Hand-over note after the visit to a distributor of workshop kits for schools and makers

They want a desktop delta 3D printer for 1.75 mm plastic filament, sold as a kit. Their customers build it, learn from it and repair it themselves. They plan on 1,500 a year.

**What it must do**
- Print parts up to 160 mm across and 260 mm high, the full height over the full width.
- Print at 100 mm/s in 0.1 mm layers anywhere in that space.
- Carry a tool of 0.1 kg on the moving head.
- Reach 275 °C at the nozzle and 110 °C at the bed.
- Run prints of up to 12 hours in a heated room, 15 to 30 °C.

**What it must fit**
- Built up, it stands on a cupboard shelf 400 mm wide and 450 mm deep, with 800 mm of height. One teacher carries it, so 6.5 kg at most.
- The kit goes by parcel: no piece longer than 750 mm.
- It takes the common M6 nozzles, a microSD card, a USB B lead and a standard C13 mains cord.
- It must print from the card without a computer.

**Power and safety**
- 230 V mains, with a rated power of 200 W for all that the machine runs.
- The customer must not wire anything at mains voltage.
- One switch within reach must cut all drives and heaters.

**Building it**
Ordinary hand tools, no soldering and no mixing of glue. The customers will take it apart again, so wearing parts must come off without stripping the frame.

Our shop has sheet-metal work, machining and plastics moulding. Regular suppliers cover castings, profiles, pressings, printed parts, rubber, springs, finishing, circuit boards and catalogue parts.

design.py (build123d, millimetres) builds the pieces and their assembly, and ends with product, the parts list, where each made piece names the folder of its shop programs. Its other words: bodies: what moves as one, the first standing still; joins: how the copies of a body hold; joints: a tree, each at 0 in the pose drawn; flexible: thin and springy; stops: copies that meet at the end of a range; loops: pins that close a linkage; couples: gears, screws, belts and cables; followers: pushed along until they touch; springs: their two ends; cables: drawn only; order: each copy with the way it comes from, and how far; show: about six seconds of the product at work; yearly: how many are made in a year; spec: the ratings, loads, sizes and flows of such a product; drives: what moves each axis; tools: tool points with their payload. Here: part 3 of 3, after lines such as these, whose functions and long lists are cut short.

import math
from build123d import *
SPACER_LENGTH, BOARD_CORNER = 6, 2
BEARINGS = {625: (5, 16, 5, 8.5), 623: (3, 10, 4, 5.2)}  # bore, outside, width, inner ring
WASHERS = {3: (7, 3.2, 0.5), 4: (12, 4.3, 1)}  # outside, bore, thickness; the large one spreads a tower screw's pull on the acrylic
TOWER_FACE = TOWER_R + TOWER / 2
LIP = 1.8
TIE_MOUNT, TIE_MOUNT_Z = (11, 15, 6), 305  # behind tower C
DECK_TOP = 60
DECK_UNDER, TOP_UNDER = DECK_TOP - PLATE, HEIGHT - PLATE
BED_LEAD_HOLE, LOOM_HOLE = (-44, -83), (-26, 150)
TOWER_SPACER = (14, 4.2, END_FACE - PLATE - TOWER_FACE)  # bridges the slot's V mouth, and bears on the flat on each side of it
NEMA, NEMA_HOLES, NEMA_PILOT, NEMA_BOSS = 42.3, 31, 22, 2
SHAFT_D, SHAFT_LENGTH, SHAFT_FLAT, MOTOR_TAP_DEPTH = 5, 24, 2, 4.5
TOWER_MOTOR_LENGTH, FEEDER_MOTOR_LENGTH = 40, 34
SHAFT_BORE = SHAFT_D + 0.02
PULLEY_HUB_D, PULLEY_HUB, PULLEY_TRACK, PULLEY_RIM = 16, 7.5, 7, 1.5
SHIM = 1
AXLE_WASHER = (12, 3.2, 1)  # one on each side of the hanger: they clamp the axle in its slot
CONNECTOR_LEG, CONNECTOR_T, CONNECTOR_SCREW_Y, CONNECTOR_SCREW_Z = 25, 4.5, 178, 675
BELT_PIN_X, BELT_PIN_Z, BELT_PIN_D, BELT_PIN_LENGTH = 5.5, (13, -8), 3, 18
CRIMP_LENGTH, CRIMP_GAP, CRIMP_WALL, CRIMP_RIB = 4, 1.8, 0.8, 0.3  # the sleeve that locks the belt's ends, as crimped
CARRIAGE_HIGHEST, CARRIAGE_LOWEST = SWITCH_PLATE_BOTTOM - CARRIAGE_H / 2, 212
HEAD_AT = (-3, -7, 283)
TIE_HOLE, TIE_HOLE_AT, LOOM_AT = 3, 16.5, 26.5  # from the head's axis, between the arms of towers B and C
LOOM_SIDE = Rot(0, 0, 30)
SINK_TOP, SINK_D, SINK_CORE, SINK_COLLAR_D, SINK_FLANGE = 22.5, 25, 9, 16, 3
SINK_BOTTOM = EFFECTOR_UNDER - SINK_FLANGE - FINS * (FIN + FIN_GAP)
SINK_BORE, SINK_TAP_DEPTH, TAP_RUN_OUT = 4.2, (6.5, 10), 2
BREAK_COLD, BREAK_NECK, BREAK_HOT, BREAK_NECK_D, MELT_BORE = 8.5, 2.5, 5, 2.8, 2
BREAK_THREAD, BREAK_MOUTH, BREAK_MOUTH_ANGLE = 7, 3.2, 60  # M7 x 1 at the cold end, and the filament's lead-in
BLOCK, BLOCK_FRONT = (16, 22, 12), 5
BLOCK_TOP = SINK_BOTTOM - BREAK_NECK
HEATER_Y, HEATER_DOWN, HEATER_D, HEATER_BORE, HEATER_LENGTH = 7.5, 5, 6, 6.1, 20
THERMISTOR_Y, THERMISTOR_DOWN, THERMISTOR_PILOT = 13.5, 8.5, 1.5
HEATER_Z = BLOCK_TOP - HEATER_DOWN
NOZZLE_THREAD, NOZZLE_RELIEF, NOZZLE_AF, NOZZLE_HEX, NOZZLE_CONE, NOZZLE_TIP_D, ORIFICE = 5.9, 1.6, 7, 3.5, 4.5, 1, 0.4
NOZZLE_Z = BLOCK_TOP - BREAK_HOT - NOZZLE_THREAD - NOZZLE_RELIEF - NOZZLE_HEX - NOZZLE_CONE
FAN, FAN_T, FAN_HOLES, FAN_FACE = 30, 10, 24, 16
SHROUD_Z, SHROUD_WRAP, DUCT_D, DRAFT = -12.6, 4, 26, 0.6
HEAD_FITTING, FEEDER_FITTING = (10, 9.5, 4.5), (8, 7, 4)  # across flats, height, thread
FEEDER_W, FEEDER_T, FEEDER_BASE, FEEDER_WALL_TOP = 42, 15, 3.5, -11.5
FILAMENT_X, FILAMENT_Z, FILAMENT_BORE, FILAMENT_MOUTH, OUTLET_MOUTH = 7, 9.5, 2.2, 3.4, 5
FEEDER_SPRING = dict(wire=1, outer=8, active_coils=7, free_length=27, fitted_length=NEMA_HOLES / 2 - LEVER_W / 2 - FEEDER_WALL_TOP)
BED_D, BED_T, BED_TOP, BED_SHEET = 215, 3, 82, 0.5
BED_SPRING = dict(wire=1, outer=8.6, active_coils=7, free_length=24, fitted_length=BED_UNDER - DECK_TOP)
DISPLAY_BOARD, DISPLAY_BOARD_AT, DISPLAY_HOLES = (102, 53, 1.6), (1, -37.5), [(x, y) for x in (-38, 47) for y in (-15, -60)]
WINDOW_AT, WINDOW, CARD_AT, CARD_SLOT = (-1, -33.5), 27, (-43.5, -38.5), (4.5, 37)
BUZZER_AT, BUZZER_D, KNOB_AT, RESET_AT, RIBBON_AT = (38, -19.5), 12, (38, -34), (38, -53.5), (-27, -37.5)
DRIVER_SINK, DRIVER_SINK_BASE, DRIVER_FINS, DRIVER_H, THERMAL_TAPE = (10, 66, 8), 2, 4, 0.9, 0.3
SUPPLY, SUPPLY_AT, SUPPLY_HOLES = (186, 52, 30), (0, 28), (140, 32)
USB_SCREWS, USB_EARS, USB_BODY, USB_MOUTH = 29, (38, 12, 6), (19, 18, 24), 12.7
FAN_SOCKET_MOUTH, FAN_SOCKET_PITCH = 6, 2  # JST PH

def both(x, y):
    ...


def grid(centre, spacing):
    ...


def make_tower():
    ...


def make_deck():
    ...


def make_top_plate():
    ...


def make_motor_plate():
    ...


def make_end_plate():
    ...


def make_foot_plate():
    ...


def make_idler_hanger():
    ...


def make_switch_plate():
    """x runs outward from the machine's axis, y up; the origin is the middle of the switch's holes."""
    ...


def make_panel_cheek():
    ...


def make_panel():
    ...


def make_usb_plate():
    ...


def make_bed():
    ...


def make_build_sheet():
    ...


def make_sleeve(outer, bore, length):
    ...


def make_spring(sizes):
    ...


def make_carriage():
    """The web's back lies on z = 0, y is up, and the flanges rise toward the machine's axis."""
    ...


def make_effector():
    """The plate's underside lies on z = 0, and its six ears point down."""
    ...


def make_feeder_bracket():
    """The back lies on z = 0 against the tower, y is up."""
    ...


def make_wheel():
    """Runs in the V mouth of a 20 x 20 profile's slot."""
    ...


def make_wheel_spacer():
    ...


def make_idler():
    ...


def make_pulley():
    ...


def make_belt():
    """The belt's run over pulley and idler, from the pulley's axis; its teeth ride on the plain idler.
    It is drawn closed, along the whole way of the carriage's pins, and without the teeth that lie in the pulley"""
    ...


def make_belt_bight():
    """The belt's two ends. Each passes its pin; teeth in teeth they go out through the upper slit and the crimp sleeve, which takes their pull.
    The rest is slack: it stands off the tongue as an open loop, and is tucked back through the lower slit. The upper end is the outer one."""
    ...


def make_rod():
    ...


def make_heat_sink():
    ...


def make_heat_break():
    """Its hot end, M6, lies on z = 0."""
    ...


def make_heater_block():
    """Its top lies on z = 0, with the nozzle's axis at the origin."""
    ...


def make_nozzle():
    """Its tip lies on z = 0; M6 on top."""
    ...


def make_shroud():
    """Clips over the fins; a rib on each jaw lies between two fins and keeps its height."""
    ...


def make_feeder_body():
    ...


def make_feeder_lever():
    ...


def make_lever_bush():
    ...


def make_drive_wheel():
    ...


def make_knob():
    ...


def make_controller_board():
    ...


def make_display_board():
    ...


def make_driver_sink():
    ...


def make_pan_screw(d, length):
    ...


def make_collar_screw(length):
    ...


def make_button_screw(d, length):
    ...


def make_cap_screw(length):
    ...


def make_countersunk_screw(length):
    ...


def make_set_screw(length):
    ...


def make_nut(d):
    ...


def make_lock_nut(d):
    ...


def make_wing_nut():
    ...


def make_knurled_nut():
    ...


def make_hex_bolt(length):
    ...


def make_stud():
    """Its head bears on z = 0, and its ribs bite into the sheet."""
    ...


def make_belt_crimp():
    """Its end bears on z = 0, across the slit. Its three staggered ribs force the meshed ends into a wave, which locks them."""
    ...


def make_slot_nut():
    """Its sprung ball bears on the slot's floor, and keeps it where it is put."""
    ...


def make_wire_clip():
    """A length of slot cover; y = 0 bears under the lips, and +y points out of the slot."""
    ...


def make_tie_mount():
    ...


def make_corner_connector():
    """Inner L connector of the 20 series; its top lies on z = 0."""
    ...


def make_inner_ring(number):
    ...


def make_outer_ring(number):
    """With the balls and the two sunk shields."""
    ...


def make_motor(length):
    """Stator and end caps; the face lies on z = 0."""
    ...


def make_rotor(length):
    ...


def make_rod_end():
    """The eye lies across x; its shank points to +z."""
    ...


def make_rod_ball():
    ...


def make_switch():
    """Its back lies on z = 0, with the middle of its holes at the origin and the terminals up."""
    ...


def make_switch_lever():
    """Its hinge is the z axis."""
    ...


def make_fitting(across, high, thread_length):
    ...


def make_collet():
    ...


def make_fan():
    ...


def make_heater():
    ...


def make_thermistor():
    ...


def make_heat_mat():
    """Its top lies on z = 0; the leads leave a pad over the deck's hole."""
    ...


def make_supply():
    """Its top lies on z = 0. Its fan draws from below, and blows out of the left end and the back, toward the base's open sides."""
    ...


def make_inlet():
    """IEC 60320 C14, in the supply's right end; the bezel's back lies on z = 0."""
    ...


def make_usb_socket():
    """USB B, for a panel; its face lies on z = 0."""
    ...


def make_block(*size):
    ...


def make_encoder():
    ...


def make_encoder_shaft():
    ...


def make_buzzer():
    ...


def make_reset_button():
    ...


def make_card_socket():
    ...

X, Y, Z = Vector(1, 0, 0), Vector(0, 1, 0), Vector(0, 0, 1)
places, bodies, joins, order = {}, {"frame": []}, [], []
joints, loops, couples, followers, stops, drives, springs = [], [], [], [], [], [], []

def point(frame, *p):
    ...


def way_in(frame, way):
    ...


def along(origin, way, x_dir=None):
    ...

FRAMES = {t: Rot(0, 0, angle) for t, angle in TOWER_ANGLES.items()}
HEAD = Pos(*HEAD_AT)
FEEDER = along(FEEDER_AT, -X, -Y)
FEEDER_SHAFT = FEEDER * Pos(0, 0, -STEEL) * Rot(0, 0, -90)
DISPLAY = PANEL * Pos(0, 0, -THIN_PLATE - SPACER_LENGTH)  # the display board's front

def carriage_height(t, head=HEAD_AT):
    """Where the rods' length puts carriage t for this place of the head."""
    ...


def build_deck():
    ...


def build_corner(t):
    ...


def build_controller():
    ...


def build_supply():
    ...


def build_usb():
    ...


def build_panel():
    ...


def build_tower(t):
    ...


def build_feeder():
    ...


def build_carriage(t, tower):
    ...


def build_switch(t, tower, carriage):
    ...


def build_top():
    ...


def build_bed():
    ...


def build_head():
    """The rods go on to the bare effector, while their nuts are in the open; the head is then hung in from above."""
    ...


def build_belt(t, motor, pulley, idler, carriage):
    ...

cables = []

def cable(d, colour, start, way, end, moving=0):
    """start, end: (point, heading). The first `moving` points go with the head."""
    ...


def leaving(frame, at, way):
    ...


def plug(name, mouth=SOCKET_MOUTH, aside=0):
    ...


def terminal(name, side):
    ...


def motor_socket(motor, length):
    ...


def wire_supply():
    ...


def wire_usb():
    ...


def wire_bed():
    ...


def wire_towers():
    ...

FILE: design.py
def wire_head():
    hole = Vector(*LOOM_HOLE, DECK_TOP)
    crook = HEAD * LOOM_SIDE
    top, foot = (point(crook, LOOM_AT, 0, 0), way_in(crook, Vector(0.1, 0, 1))), (Vector(-20, 6, 10), -Y)
    arch = [Vector(p) for p in ((32, 42, 364), (19, 52, 376), (-6, 59, 382), (-31, 64, 380), (-56, 73, 373))]
    cable(5, "black", top, [(32, 15, 311), (40, 28, 338), *arch, (-85, 95, 362), (-104, 130, 344), (-97, 160, 331),
                            (-69, 178, 329), (-36, 180, 337), (-17, 180, 341), (-3, 177, 328), (-2, 174, TIE_MOUNT_Z), (-8, 174, 275), (-20, 172, 244), (-31, 170, 198), hole + (-2, -1, 25), hole + (-2, -1, -10),
                            (-31, 140, 22), (-38, 114, 11), (-34, 60, 10)], foot, moving=5)
    for k, moving in ((1, 6), (3, 0)):  # cable ties
        heading = arch[k + 1] - arch[k - 1]
        tie = along(arch[k], heading, heading.cross(-Y))
        cable(1, "white", leaving(tie, (3, 0, -0.5), Y), [point(tie, p) for p in ((0, 3, 0), (-3, 0, 0), (0, -3, 0), (4, -1, -0.5))], leaving(tie, (9, 1, -4), X - Z), moving)
    turn = [(TIE_HOLE_AT + 3, 0.3, 8.3), (LOOM_AT, 3, 8.3), (LOOM_AT + 3.8, 0, 8.3), (LOOM_AT, -3, 8), (LOOM_AT - 3.5, -0.7, 6.3), (TIE_HOLE_AT + 3, 0, 4.5)]
    cable(0.8, "black", leaving(crook, (TIE_HOLE_AT + 0.9, 0, 6.4), Z), [point(crook, p) for p in turn], leaving(crook, (TIE_HOLE_AT + 0.9, 0, 6.2), Z), moving=8)  # tie at the effector
    mount = Pos(0, TOWER_FACE + TIE_MOUNT[2] - 1.4, TIE_MOUNT_Z)
    turn = [(6.6, 2.5, 0), (4, 6, 0), (-2, 7.2, 0), (-6.6, 3, 0)]
    cable(0.8, "black", leaving(mount, (5, 0, 0), X), [point(mount, p) for p in turn], leaving(mount, (-5, 0, 0), X))  # tie at the tower
    for colour, side in (("red", -1), ("black", 1)):
        cable(1.1, colour, leaving(HEAD, (FAN / 2, FAN_FACE + 2, SHROUD_Z - 6 + 0.6 * side), X), [], top, moving=2)
        cable(1.1, colour, foot, [(-12 + side, -8, 16)], plug("fan", FAN_SOCKET_MOUTH, side * FAN_SOCKET_PITCH / 2))
        cable(1.8, "red", leaving(HEAD, (HEATER_LENGTH - BLOCK[0] / 2, HEATER_Y + 1.2 * side, HEATER_Z), X), [point(HEAD, 23 + side, 12, -22)], top, moving=3)
        end = terminal("nozzle", side)
        cable(1.8, "red", foot, [(-28, -22, 13), end[0] + (-9, 3, -11)], end)
    cable(1.2, "white", leaving(HEAD, (BLOCK[0] / 2 + 3, THERMISTOR_Y, BLOCK_TOP - THERMISTOR_DOWN), X), [point(HEAD, 23, 17, -23)], top, moving=3)
    cable(1.2, "white", foot, [(-2, -16, 16)], plug("nozzle sensor"))
    cable(3.4, "black", motor_socket(FEEDER_SHAFT, FEEDER_MOTOR_LENGTH),
          [(10, 229, 388), (6, 195, 352), (3, 176, 322), (2.5, 173.2, TIE_MOUNT_Z), (1, 172, 260), (0, 168, 200), (0, 168, 150), (-13, 168, 112), hole + (2.5, 2, 20), hole + (2.5, 2, -12), (-27, 142, 16), (-33, 114, 5), (-26, 50, 4),
           (12, -20, 4), (34, -50, 11)], plug("feeder"))
    tube = [(-6, -5, 343), (-15, 0, 366), (-36, 12, 385), (-70, 30, 395), (-107, 55, 392), (-136, 85, 372), (-150, 115, 335), (-137, 145, 297), (-111, 165, 286),
            (-75, 178, 298), (-44, 183, 330)]  # PTFE, 4 x 2
    cable(4, "white", leaving(HEAD, (0, 0, SINK_TOP + HEAD_FITTING[1]), Z), tube, leaving(FEEDER, (FILAMENT_X, -FEEDER_W / 2 - FEEDER_FITTING[1], FILAMENT_Z), Y), moving=4)


def wire_panel():
    cable(1.2, "grey", leaving(DISPLAY, (*RIBBON_AT, -DISPLAY_BOARD[2] - 9), -Z), [(-15, -102, 13), (4, -95, 20)], plug("display", 9))



def head_to(head, feed, seconds, **more):
    towers = {f"tower {t}": round(carriage_height(t, head) - carriage_height(t), 1) for t in FRAMES}
    return {"move": {**towers, "feeder": feed}, "seconds": seconds, **more}


ROUND_R, ROUND_STEPS, FEED_PER_STEP = 90, 16, -45
HOME_HEAD = (0, 0, CARRIAGE_HIGHEST - carriage_height("C", (0, 0, 0)) - 1)
ROUND = [(ROUND_R * math.sin(math.tau * k / ROUND_STEPS), -ROUND_R * math.cos(math.tau * k / ROUND_STEPS), BED_TOP - NOZZLE_Z + 1) for k in range(ROUND_STEPS + 1)]
show = [head_to(HOME_HEAD, 0, 0.9), head_to(ROUND[0], 0, 1.4),
        *(head_to(head, FEED_PER_STEP * k, 0.18, steady=True) for k, head in enumerate(ROUND[1:], 1)), head_to(HEAD_AT, FEED_PER_STEP * ROUND_STEPS, 0.9)]

if __name__ == "__main__":
    build_deck()
    corners = {t: build_corner(t) for t in FRAMES}
    build_controller()
    build_supply()
    build_usb()
    build_panel()
    towers = {t: build_tower(t) for t in FRAMES}
    build_bed()
    build_feeder()
    carriages = {t: build_carriage(t, towers[t]) for t in FRAMES}
    build_head()
    for t in FRAMES:
        build_switch(t, towers[t], carriages[t])
    idlers = build_top()
    for t in FRAMES:
        build_belt(t, *corners[t], idlers[t], carriages[t])
    for wire in (wire_supply, wire_usb, wire_bed, wire_towers, wire_head, wire_panel):
        wire()

    def copies(piece, shape):
        return [location * shape for location in places[piece]]

    assembly = Compound(children=[
        *copies("Deck", make_deck()),  # Deck
        *copies("Top plate", make_top_plate()),  # Top plate
        *copies("Tower", make_tower()),  # Tower
        *copies("Motor plate", make_motor_plate()),  # Motor plate
        *copies("End plate", make_end_plate()),  # End plate
        *copies("Foot plate", make_foot_plate()),  # Foot plate
        *copies("Idler hanger", make_idler_hanger()),  # Idler hanger
        *copies("Switch plate", make_switch_plate()),  # Switch plate
        *copies("Panel cheek", make_panel_cheek()),  # Panel cheek
        *copies("Panel", make_panel()),  # Panel
        *copies("USB plate", make_usb_plate()),  # USB plate
        *copies("Bed", make_bed()),  # Bed
        *copies("Build sheet", make_build_sheet()),  # Build sheet
        *copies("Carriage", make_carriage()),  # Carriage
        *copies("Wheel", make_wheel()),  # Wheel
        *copies("Wheel spacer", make_wheel_spacer()),  # Wheel spacer
        *copies("Idler", make_idler()),  # Idler
        *copies("Rod", make_rod()),  # Rod
        *copies("Effector", make_effector()),  # Effector
        *copies("Heat sink", make_heat_sink()),  # Heat sink
        *copies("Heat break", make_heat_break()),  # Heat break
        *copies("Heater block", make_heater_block()),  # Heater block
        *copies("Nozzle", make_nozzle()),  # Nozzle
        *copies("Shroud", make_shroud()),  # Shroud
        *copies("Feeder bracket", make_feeder_bracket()),  # Feeder bracket
        *copies("Feeder body", make_feeder_body()),  # Feeder body
        *copies("Feeder lever", make_feeder_lever()),  # Feeder lever
        *copies("Lever bush", make_lever_bush()),  # Lever bush
        *copies("Drive wheel", make_drive_wheel()),  # Drive wheel
        *copies("Knob", make_knob()),  # Knob
        *copies("Controller board", make_controller_board()),  # Controller board
        *copies("Display board", make_display_board()),  # Display board
        *copies("Driver sink", make_driver_sink()),  # Driver sink
        *copies("Pulley", make_pulley()),  # Pulley
        *copies("Belt", make_belt()),  # Belt
        *copies("Belt bight", make_belt_bight()),  # Belt bight
        *copies("Rod end", make_rod_end()),  # Rod end
        *copies("Rod ball", make_rod_ball()),  # Rod ball
        *copies("Switch lever", make_switch_lever()),  # Switch lever
        *copies("Collet", make_collet()),  # Collet
        *copies("Fan", make_fan()),  # Fan
        *copies("Heater", make_heater()),  # Heater
        *copies("Thermistor", make_thermistor()),  # Thermistor
        *copies("Heat mat", make_heat_mat()),  # Heat mat
        *copies("Supply", make_supply()),  # Supply
        *copies("Buzzer", make_buzzer()),  # Buzzer
        *copies("Reset button", make_reset_button()),  # Reset button
        *copies("Card socket", make_card_socket()),  # Card socket
        *copies("Encoder", make_encoder()),  # Encoder
        *copies("Encoder shaft", make_encoder_shaft()),  # Encoder shaft
        *copies("Slot nut", make_slot_nut()),  # Slot nut
        *copies("Corner connector", make_corner_connector()),  # Corner connector
        *copies("Wire clip", make_wire_clip()),  # Wire clip
        *copies("Tie mount", make_tie_mount()),  # Tie mount
        *copies("Wing nut", make_wing_nut()),  # Wing nut
        *copies("Levelling nut", make_knurled_nut()),  # Levelling nut
        *copies("Belt crimp", make_belt_crimp()),  # Belt crimp
        *copies("Belt pin", make_stud()),  # Belt pin
        *copies("Bed spring", make_spring(BED_SPRING)),  # Bed spring
        *copies("Feeder spring", make_spring(FEEDER_SPRING)),  # Feeder spring
        *copies("Tower motor", make_motor(TOWER_MOTOR_LENGTH)),  # Tower motor
        *copies("Tower rotor", make_rotor(TOWER_MOTOR_LENGTH)),  # Tower rotor
        *copies("Feeder motor", make_motor(FEEDER_MOTOR_LENGTH)),  # Feeder motor
        *copies("Feeder rotor", make_rotor(FEEDER_MOTOR_LENGTH)),  # Feeder rotor
        *copies("Home switch", make_switch()),  # Home switch
        *copies("Head fitting", make_fitting(*HEAD_FITTING)),  # Head fitting
        *copies("Feeder fitting", make_fitting(*FEEDER_FITTING)),  # Feeder fitting
        *copies("Mains inlet", make_inlet()),  # Mains inlet
        *copies("USB socket", make_usb_socket()),  # USB socket
        *copies("Stepper driver", make_block(5, 5, DRIVER_H)),  # Stepper driver
        *copies("Thermal tape", make_block(*DRIVER_SINK[:2], THERMAL_TAPE)),  # Thermal tape
        *copies("Display", make_block(WINDOW + 4, WINDOW + 8, SPACER_LENGTH - 0.2)),  # Display
        *copies("Bearing 625 inner", make_inner_ring(625)),  # Bearing 625 inner
        *copies("Bearing 625 outer", make_outer_ring(625)),  # Bearing 625 outer
        *copies("Bearing 623 inner", make_inner_ring(623)),  # Bearing 623 inner
        *copies("Bearing 623 outer", make_outer_ring(623)),  # Bearing 623 outer
        *copies("Shim 3", make_sleeve(6, 3.1, SHIM)),  # Shim 3
        *copies("Shim 5", make_sleeve(8, 5.1, SHIM)),  # Shim 5
        *copies("Spacer M3", make_sleeve(6, 3.2, SPACER_LENGTH)),  # Spacer M3
        *copies("Spacer M4", make_sleeve(*TOWER_SPACER)),  # Spacer M4
        *copies("Axle washer", make_sleeve(*AXLE_WASHER)),  # Axle washer
        *copies("Washer M3", make_sleeve(*WASHERS[3])),  # Washer M3
        *copies("Washer M4", make_sleeve(*WASHERS[4])),  # Washer M4
        *copies("Screw M2x5", make_pan_screw(2, 5)),  # Screw M2x5
        *copies("Screw M2x12", make_pan_screw(2, 12)),  # Screw M2x12
        *copies("Screw M3x8", make_pan_screw(3, 8)),  # Screw M3x8
        *copies("Screw M3x12", make_pan_screw(3, 12)),  # Screw M3x12
        *copies("Screw M3x14", make_pan_screw(3, 14)),  # Screw M3x14
        *copies("Screw M3x16", make_pan_screw(3, 16)),  # Screw M3x16
        *copies("Screw M3x20", make_pan_screw(3, 20)),  # Screw M3x20
        *copies("Screw M3x25", make_pan_screw(3, 25)),  # Screw M3x25
        *copies("Screw M4x8", make_collar_screw(8)),  # Screw M4x8
        *copies("Screw M4x20", make_pan_screw(4, 20)),  # Screw M4x20
        *copies("Button screw M3x12", make_button_screw(3, 12)),  # Button screw M3x12
        *copies("Button screw M3x25", make_button_screw(3, 25)),  # Button screw M3x25
        *copies("Button screw M4x6", make_button_screw(4, 6)),  # Button screw M4x6
        *copies("Button screw M5x16", make_button_screw(5, 16)),  # Button screw M5x16
        *copies("Button screw M5x30", make_button_screw(5, 30)),  # Button screw M5x30
        *copies("Countersunk screw M3x8", make_countersunk_screw(8)),  # Countersunk screw M3x8
        *copies("Countersunk screw M3x40", make_countersunk_screw(40)),  # Countersunk screw M3x40
        *copies("Hex bolt M3x20", make_hex_bolt(20)),  # Hex bolt M3x20
        *copies("Set screw M3x4", make_set_screw(4)),  # Set screw M3x4
        *copies("Set screw M3x5", make_set_screw(5)),  # Set screw M3x5
        *copies("Cap screw M3x6", make_cap_screw(6)),  # Cap screw M3x6
        *copies("Cap screw M3x16", make_cap_screw(16)),  # Cap screw M3x16
        *copies("Tapping screw 2.9x16", make_pan_screw(2.9, 16)),  # Tapping screw 2.9x16
        *copies("Nut M2", make_nut(2)),  # Nut M2
        *copies("Nut M3", make_nut(3)),  # Nut M3
        *copies("Lock nut M3", make_lock_nut(3)),  # Lock nut M3
        *copies("Lock nut M5", make_lock_nut(5)),  # Lock nut M5
    ])


def made(piece, material, finish, **more):
    return {piece: {"folder": piece.lower().replace(" ", "_"), "material": material, "finish": finish, **more}}


def thread(d, start, end, male=False):
    return {"male": male, "d": d, "pitch": {2: 0.4, 3: 0.5, 4: 0.7, 5: 0.8, 6: 1, 7: 1}[d], "from": start, "to": end}


MOTOR_THREADS = [thread(3, (x, y, 0), (x, y, -MOTOR_TAP_DEPTH)) for x, y in grid((0, 0), (NEMA_HOLES, NEMA_HOLES))]
TOWER_MOTOR = "stepper motor NEMA 17 x 40, 1.8 degrees, 1.2 A, 0.45 N m"
FEEDER_MOTOR = "stepper motor NEMA 17 x 34, 1.8 degrees, 0.9 A, 0.28 N m"
ROD_END = "ball rod end M3, 8 mm ball with necks, 3 mm shank"
HOME_SWITCH = "microswitch KW12 with roller lever, 5 A"
ENCODER = "rotary encoder EC11 with detents and push switch"
BELT = "open timing belt GT2 x 6, glass cord, cut to 1530"
SUPPLY_UNIT = "enclosed power supply 110/220 V to 12 V 200 W, with fan, earthed IEC C14 inlet, switch and 4 A fuse"
HEAD_PUSH_FIT = "push fitting PC4-M6, brass, for 4 mm tube"
STANDARD = {
    **{f"Screw {size}": f"ISO7045 {size}" for size in ("M2x5", "M2x12", "M3x8", "M3x12", "M3x14", "M3x16", "M3x20", "M3x25", "M4x20")},
    **{f"Button screw {size}": f"ISO7380 {size}" for size in ("M3x12", "M3x25", "M4x6", "M5x16", "M5x30")},  # class 10.9
    **{f"Countersunk screw {size}": f"ISO10642 {size}" for size in ("M3x8", "M3x40")},
    **{f"Set screw {size}": f"ISO4026 {size}" for size in ("M3x4", "M3x5")},
    **{f"Nut {size}": f"ISO4032 {size}" for size in ("M2", "M3")},
    **{f"Lock nut {size}": f"ISO10511 {size}" for size in ("M3", "M5")},
    **{f"Cap screw {size}": f"ISO4762 {size}" for size in ("M3x6", "M3x16")},
    **{f"Bearing {number} {ring}": f"BEARING {number}" for number in BEARINGS for ring in ("inner", "outer")},
    "Tapping screw 2.9x16": "TAPPING 2.9x16", "Wing nut": "DIN315 M3", "Hex bolt M3x20": "ISO4017 M3x20", "Washer M3": "ISO7089 M3", "Levelling nut": "DIN466 M3"}

product = {
    "name": "Delta filament printer kit",
    "yearly": 1500,
    "pieces": {
        **{name: spec for piece in ("Deck", "Top plate", "Motor plate", "End plate", "Foot plate", "Idler hanger", "Switch plate", "Panel cheek", "Panel", "USB plate")
           for name, spec in made(piece, "acrylic", "black plastic").items()},
        **made("Tower", "aluminium 6063-T6", "black anodised"),
        **made("Carriage", "steel DC01", "black paint"),
        **made("Effector", "steel DC01", "black paint"),
        **made("Feeder bracket", "steel DC01", "black paint"),
        **made("Wheel", "acetal (POM)", "black plastic"),
        **made("Wheel spacer", "aluminium 6061-T6", "aluminium"),
        **made("Idler", "aluminium 6061-T6", "aluminium"),
        **made("Rod", "aluminium 6061-T6", "black anodised"),
        **made("Heat sink", "aluminium 6061-T6", "aluminium", threads=[thread(BREAK_THREAD, (0, 0, SINK_BOTTOM), (0, 0, SINK_BOTTOM + SINK_TAP_DEPTH[1]))]),
        **made("Heat break", "stainless steel 303", "stainless steel", threads=[
            thread(6, (0, 0, 0), (0, 0, BREAK_HOT), True), thread(BREAK_THREAD, (0, 0, BREAK_HOT + BREAK_NECK), (0, 0, BREAK_HOT + BREAK_NECK + BREAK_COLD), True)]),
        **made("Heater block", "aluminium 6061-T6", "aluminium", threads=[thread(6, (0, 0, 0), (0, 0, -BLOCK[2]))]),
        **made("Nozzle", "brass C360", "brass", threads=[thread(6, (0, 0, BLOCK_TOP - BREAK_HOT - NOZZLE_Z), (0, 0, BLOCK_TOP - BREAK_HOT - NOZZLE_Z - NOZZLE_THREAD), True)]),
        **made("Shroud", "PC", "#2430a8 plastic"),
        **made("Feeder body", "aluminium 6061-T6", "black anodised"),
        **made("Feeder lever", "aluminium 6061-T6", "black anodised"),
        **made("Lever bush", "brass C360", "brass"),
        **made("Drive wheel", "stainless steel 303", "stainless steel"),
        **made("Feeder spring", "stainless steel 304", "stainless steel"),
        **made("Bed spring", "stainless steel 304", "stainless steel"),
        **made("Bed", "aluminium 5052-H32", "aluminium"),
        **made("Build sheet", "PC", "#262628 plastic"),
        **made("Knob", "aluminium 6061-T6", "aluminium"),
        **made("Driver sink", "aluminium 6063-T6", "aluminium"),
        **made("Controller board", "FR4", "green"),
        **made("Display board", "FR4", "green"),
        **{piece: {"bought": name, **({"finish": "zinc steel"} if "Button" in piece else {})} for piece, name in STANDARD.items()},
        "Screw M4x8": {"bought": "cross-recessed pan head screw with collar, DIN 967 M4x8", "material": "steel", "finish": "zinc steel", "grams": 2,
                       "threads": [thread(4, (0, 0, 0), (0, 0, -8), True)]},
        "Slot nut": {"bought": "T-slot nut M4 with spring ball, 20 series", "material": "steel", "finish": "zinc steel", "grams": 3, "threads": [thread(4, (0, 1, 0), (0, -3.2, 0))]},
        "Corner connector": {"bought": "inner corner connector, 20 series, M3", "material": "zinc", "finish": "zinc steel", "grams": 10, "threads": [
            thread(3, (0, 1, CONNECTOR_SCREW_Z - TOP_UNDER), (0, -3.2, CONNECTOR_SCREW_Z - TOP_UNDER)),
            thread(3, (0, CONNECTOR_SCREW_Y - TOWER_FACE + LIP, 0), (0, CONNECTOR_SCREW_Y - TOWER_FACE + LIP, -CONNECTOR_T))]},
        "Wire clip": {"bought": "slot cover clip, 20 series, 15 long", "material": "PP", "finish": "black plastic", "grams": 0.15, "flexible": True},
        "Tie mount": {"bought": "cable tie mount for an M4 screw", "material": "PA6", "finish": "black plastic", "grams": 0.7},
        "Belt crimp": {"bought": f"ribbed crimp sleeve for a doubled GT2 x 6 belt, {CRIMP_LENGTH} long", "material": "brass", "finish": "blackened brass", "grams": 0.5},
        "Belt pin": {"bought": f"self-clinching stud M3 x {BELT_PIN_LENGTH} with a raised head, heat-treated steel", "material": "steel", "finish": "zinc steel", "grams": 0.9},
        "Axle washer": {"bought": "large washer 3.2 x 12 x 1", "material": "steel", "finish": "blackened steel", "grams": 0.8},
        "Washer M4": {"bought": "large washer 4.3 x 12 x 1", "material": "steel", "finish": "blackened steel", "grams": 0.8},
        "Shim 3": {"bought": "shim washer DIN 988 3 x 6 x 1", "material": "steel", "finish": "steel", "grams": 0.2},
        "Shim 5": {"bought": "shim washer 5 x 8 x 1", "material": "steel", "finish": "steel", "grams": 0.2},
        "Spacer M3": {"bought": "nylon spacer 3.2 x 6 x 6", "material": "PA6", "finish": "white plastic", "grams": 0.15},
        "Spacer M4": {"bought": "aluminium spacer 4.2 x 14 x 6", "material": "aluminium", "finish": "black anodised", "grams": 2.3},
        "Tower motor": {"bought": TOWER_MOTOR, "material": "steel", "finish": "black paint", "grams": 215, "threads": MOTOR_THREADS},
        "Tower rotor": {"bought": TOWER_MOTOR, "material": "steel", "finish": "steel", "grams": 65},
        "Feeder motor": {"bought": FEEDER_MOTOR, "material": "steel", "finish": "black paint", "grams": 170, "threads": MOTOR_THREADS},
        "Feeder rotor": {"bought": FEEDER_MOTOR, "material": "steel", "finish": "steel", "grams": 50},
        "Pulley": {"bought": "timing pulley GT2, 20 teeth, for 6 mm belt, bore 5", "material": "aluminium", "finish": "aluminium", "grams": 5.5,
                   "threads": [thread(3, way * PULLEY_HUB_D / 2 + Z * PULLEY_HUB / 2, way * SHAFT_BORE / 2 + Z * PULLEY_HUB / 2) for way in (X, Y)]},
        "Belt": {"bought": BELT, "material": "rubber", "finish": "black rubber", "grams": 10},
        "Belt bight": {"bought": BELT, "material": "rubber", "finish": "black rubber", "grams": 1.6},
        "Rod end": {"bought": ROD_END, "material": "steel", "finish": "chrome", "grams": 2.2},
        "Rod ball": {"bought": ROD_END, "material": "steel", "finish": "chrome", "grams": 1.8},
        "Home switch": {"bought": HOME_SWITCH, "material": "PA6", "finish": "black plastic", "grams": 2},
        "Switch lever": {"bought": HOME_SWITCH, "material": "stainless steel", "finish": "stainless steel", "grams": 0.4},
        "Head fitting": {"bought": HEAD_PUSH_FIT, "material": "brass", "finish": "brass", "grams": 5, "threads": [thread(6, (0, 0, 0), (0, 0, -HEAD_FITTING[2]), True)]},
        "Collet": {"bought": HEAD_PUSH_FIT, "material": "acetal", "finish": "#3c78d8 plastic", "grams": 0.3},
        "Feeder fitting": {"bought": "push fitting PC4-M6, compact, for 4 mm tube", "material": "steel", "finish": "blackened steel", "grams": 3,
                           "threads": [thread(6, (0, 0, 0), (0, 0, -FEEDER_FITTING[2]), True)]},
        "Fan": {"bought": "fan 3010, 12 V 1 W, lead with JST PH plug", "material": "PBT", "finish": "black plastic", "grams": 8},
        "Heater": {"bought": "heater cartridge 6 x 20, 12 V 40 W", "material": "stainless steel", "finish": "stainless steel", "grams": 4},
        "Thermistor": {"bought": "thermistor NTC 100 k in an M3 stud", "material": "brass", "finish": "brass", "grams": 0.7, "threads": [thread(3, (0, 0, 0), (0, 0, -6), True)]},
        "Heat mat": {"bought": "silicone heating mat 12 V 110 W, self-adhesive, with thermistor, thermal fuse and 3 mm of foil-faced insulation",
                     "material": "silicone", "finish": "#303032 rubber", "grams": 80},
        "Supply": {"bought": SUPPLY_UNIT, "material": "aluminium", "finish": "aluminium", "grams": 480,
                   "threads": [thread(3, (x, y, 0), (x, y, -7)) for x, y in grid((0, 0), SUPPLY_HOLES)]},
        "Mains inlet": {"bought": SUPPLY_UNIT, "material": "PA6", "finish": "black plastic", "grams": 25},
        "USB socket": {"bought": "panel socket USB B on a 0.3 m lead with angled plug", "material": "PVC", "finish": "black plastic", "grams": 28,
                       "threads": [thread(3, (x, y, 0), (x, y, -USB_EARS[2])) for x, y in both(USB_SCREWS / 2, 0)]},
        "Stepper driver": {"bought": "stepper driver chip A4988, QFN-28", "material": "epoxy", "finish": "black plastic", "grams": 0.1},
        "Thermal tape": {"bought": "thermal adhesive tape 0.3 mm", "material": "acrylic", "finish": "white plastic", "grams": 0.3},
        "Display": {"bought": "graphic display module 1.44 inch, 128 x 128, SPI, 5 V", "material": "glass", "finish": "#202428 plastic", "grams": 9},
        "Card socket": {"bought": "upright microSD socket module with level shifter, 5 V", "material": "FR4", "finish": "stainless steel", "grams": 3},
        "Buzzer": {"bought": "buzzer 12 mm, 5 V, with its white seal", "material": "PBT", "finish": "white plastic", "grams": 2},
        "Reset button": {"bought": "tactile switch 6 x 6 x 9.5", "material": "PA6", "finish": "black plastic", "grams": 0.4},
        "Encoder": {"bought": ENCODER, "material": "zinc", "finish": "zinc steel", "grams": 3},
        "Encoder shaft": {"bought": ENCODER, "material": "zinc", "finish": "zinc steel", "grams": 2},
    },
    "bodies": bodies,
    "joins": joins,
    "joints": joints,
    "loops": loops,
    "couples": couples,
    "followers": followers,
    "stops": stops,
    "springs": springs,
    "drives": drives,
    "tools": [{"on": "Nozzle-1", "at": point(HEAD, 0, 0, NOZZLE_Z), "payload_kg": 0.1}],
    "cables": cables,
    "order": order,
    "show": show,
    "spec": {"size": [350, 380, 700], "grams": 5800,
             "volts": 230, "watts": 200, "hot": {"Heater-1": 275, "Heat mat-1": 110},
             "mates": [["Motor plate-1", "NEMA 17"], ["Feeder bracket-1", "NEMA 17"]]},
}
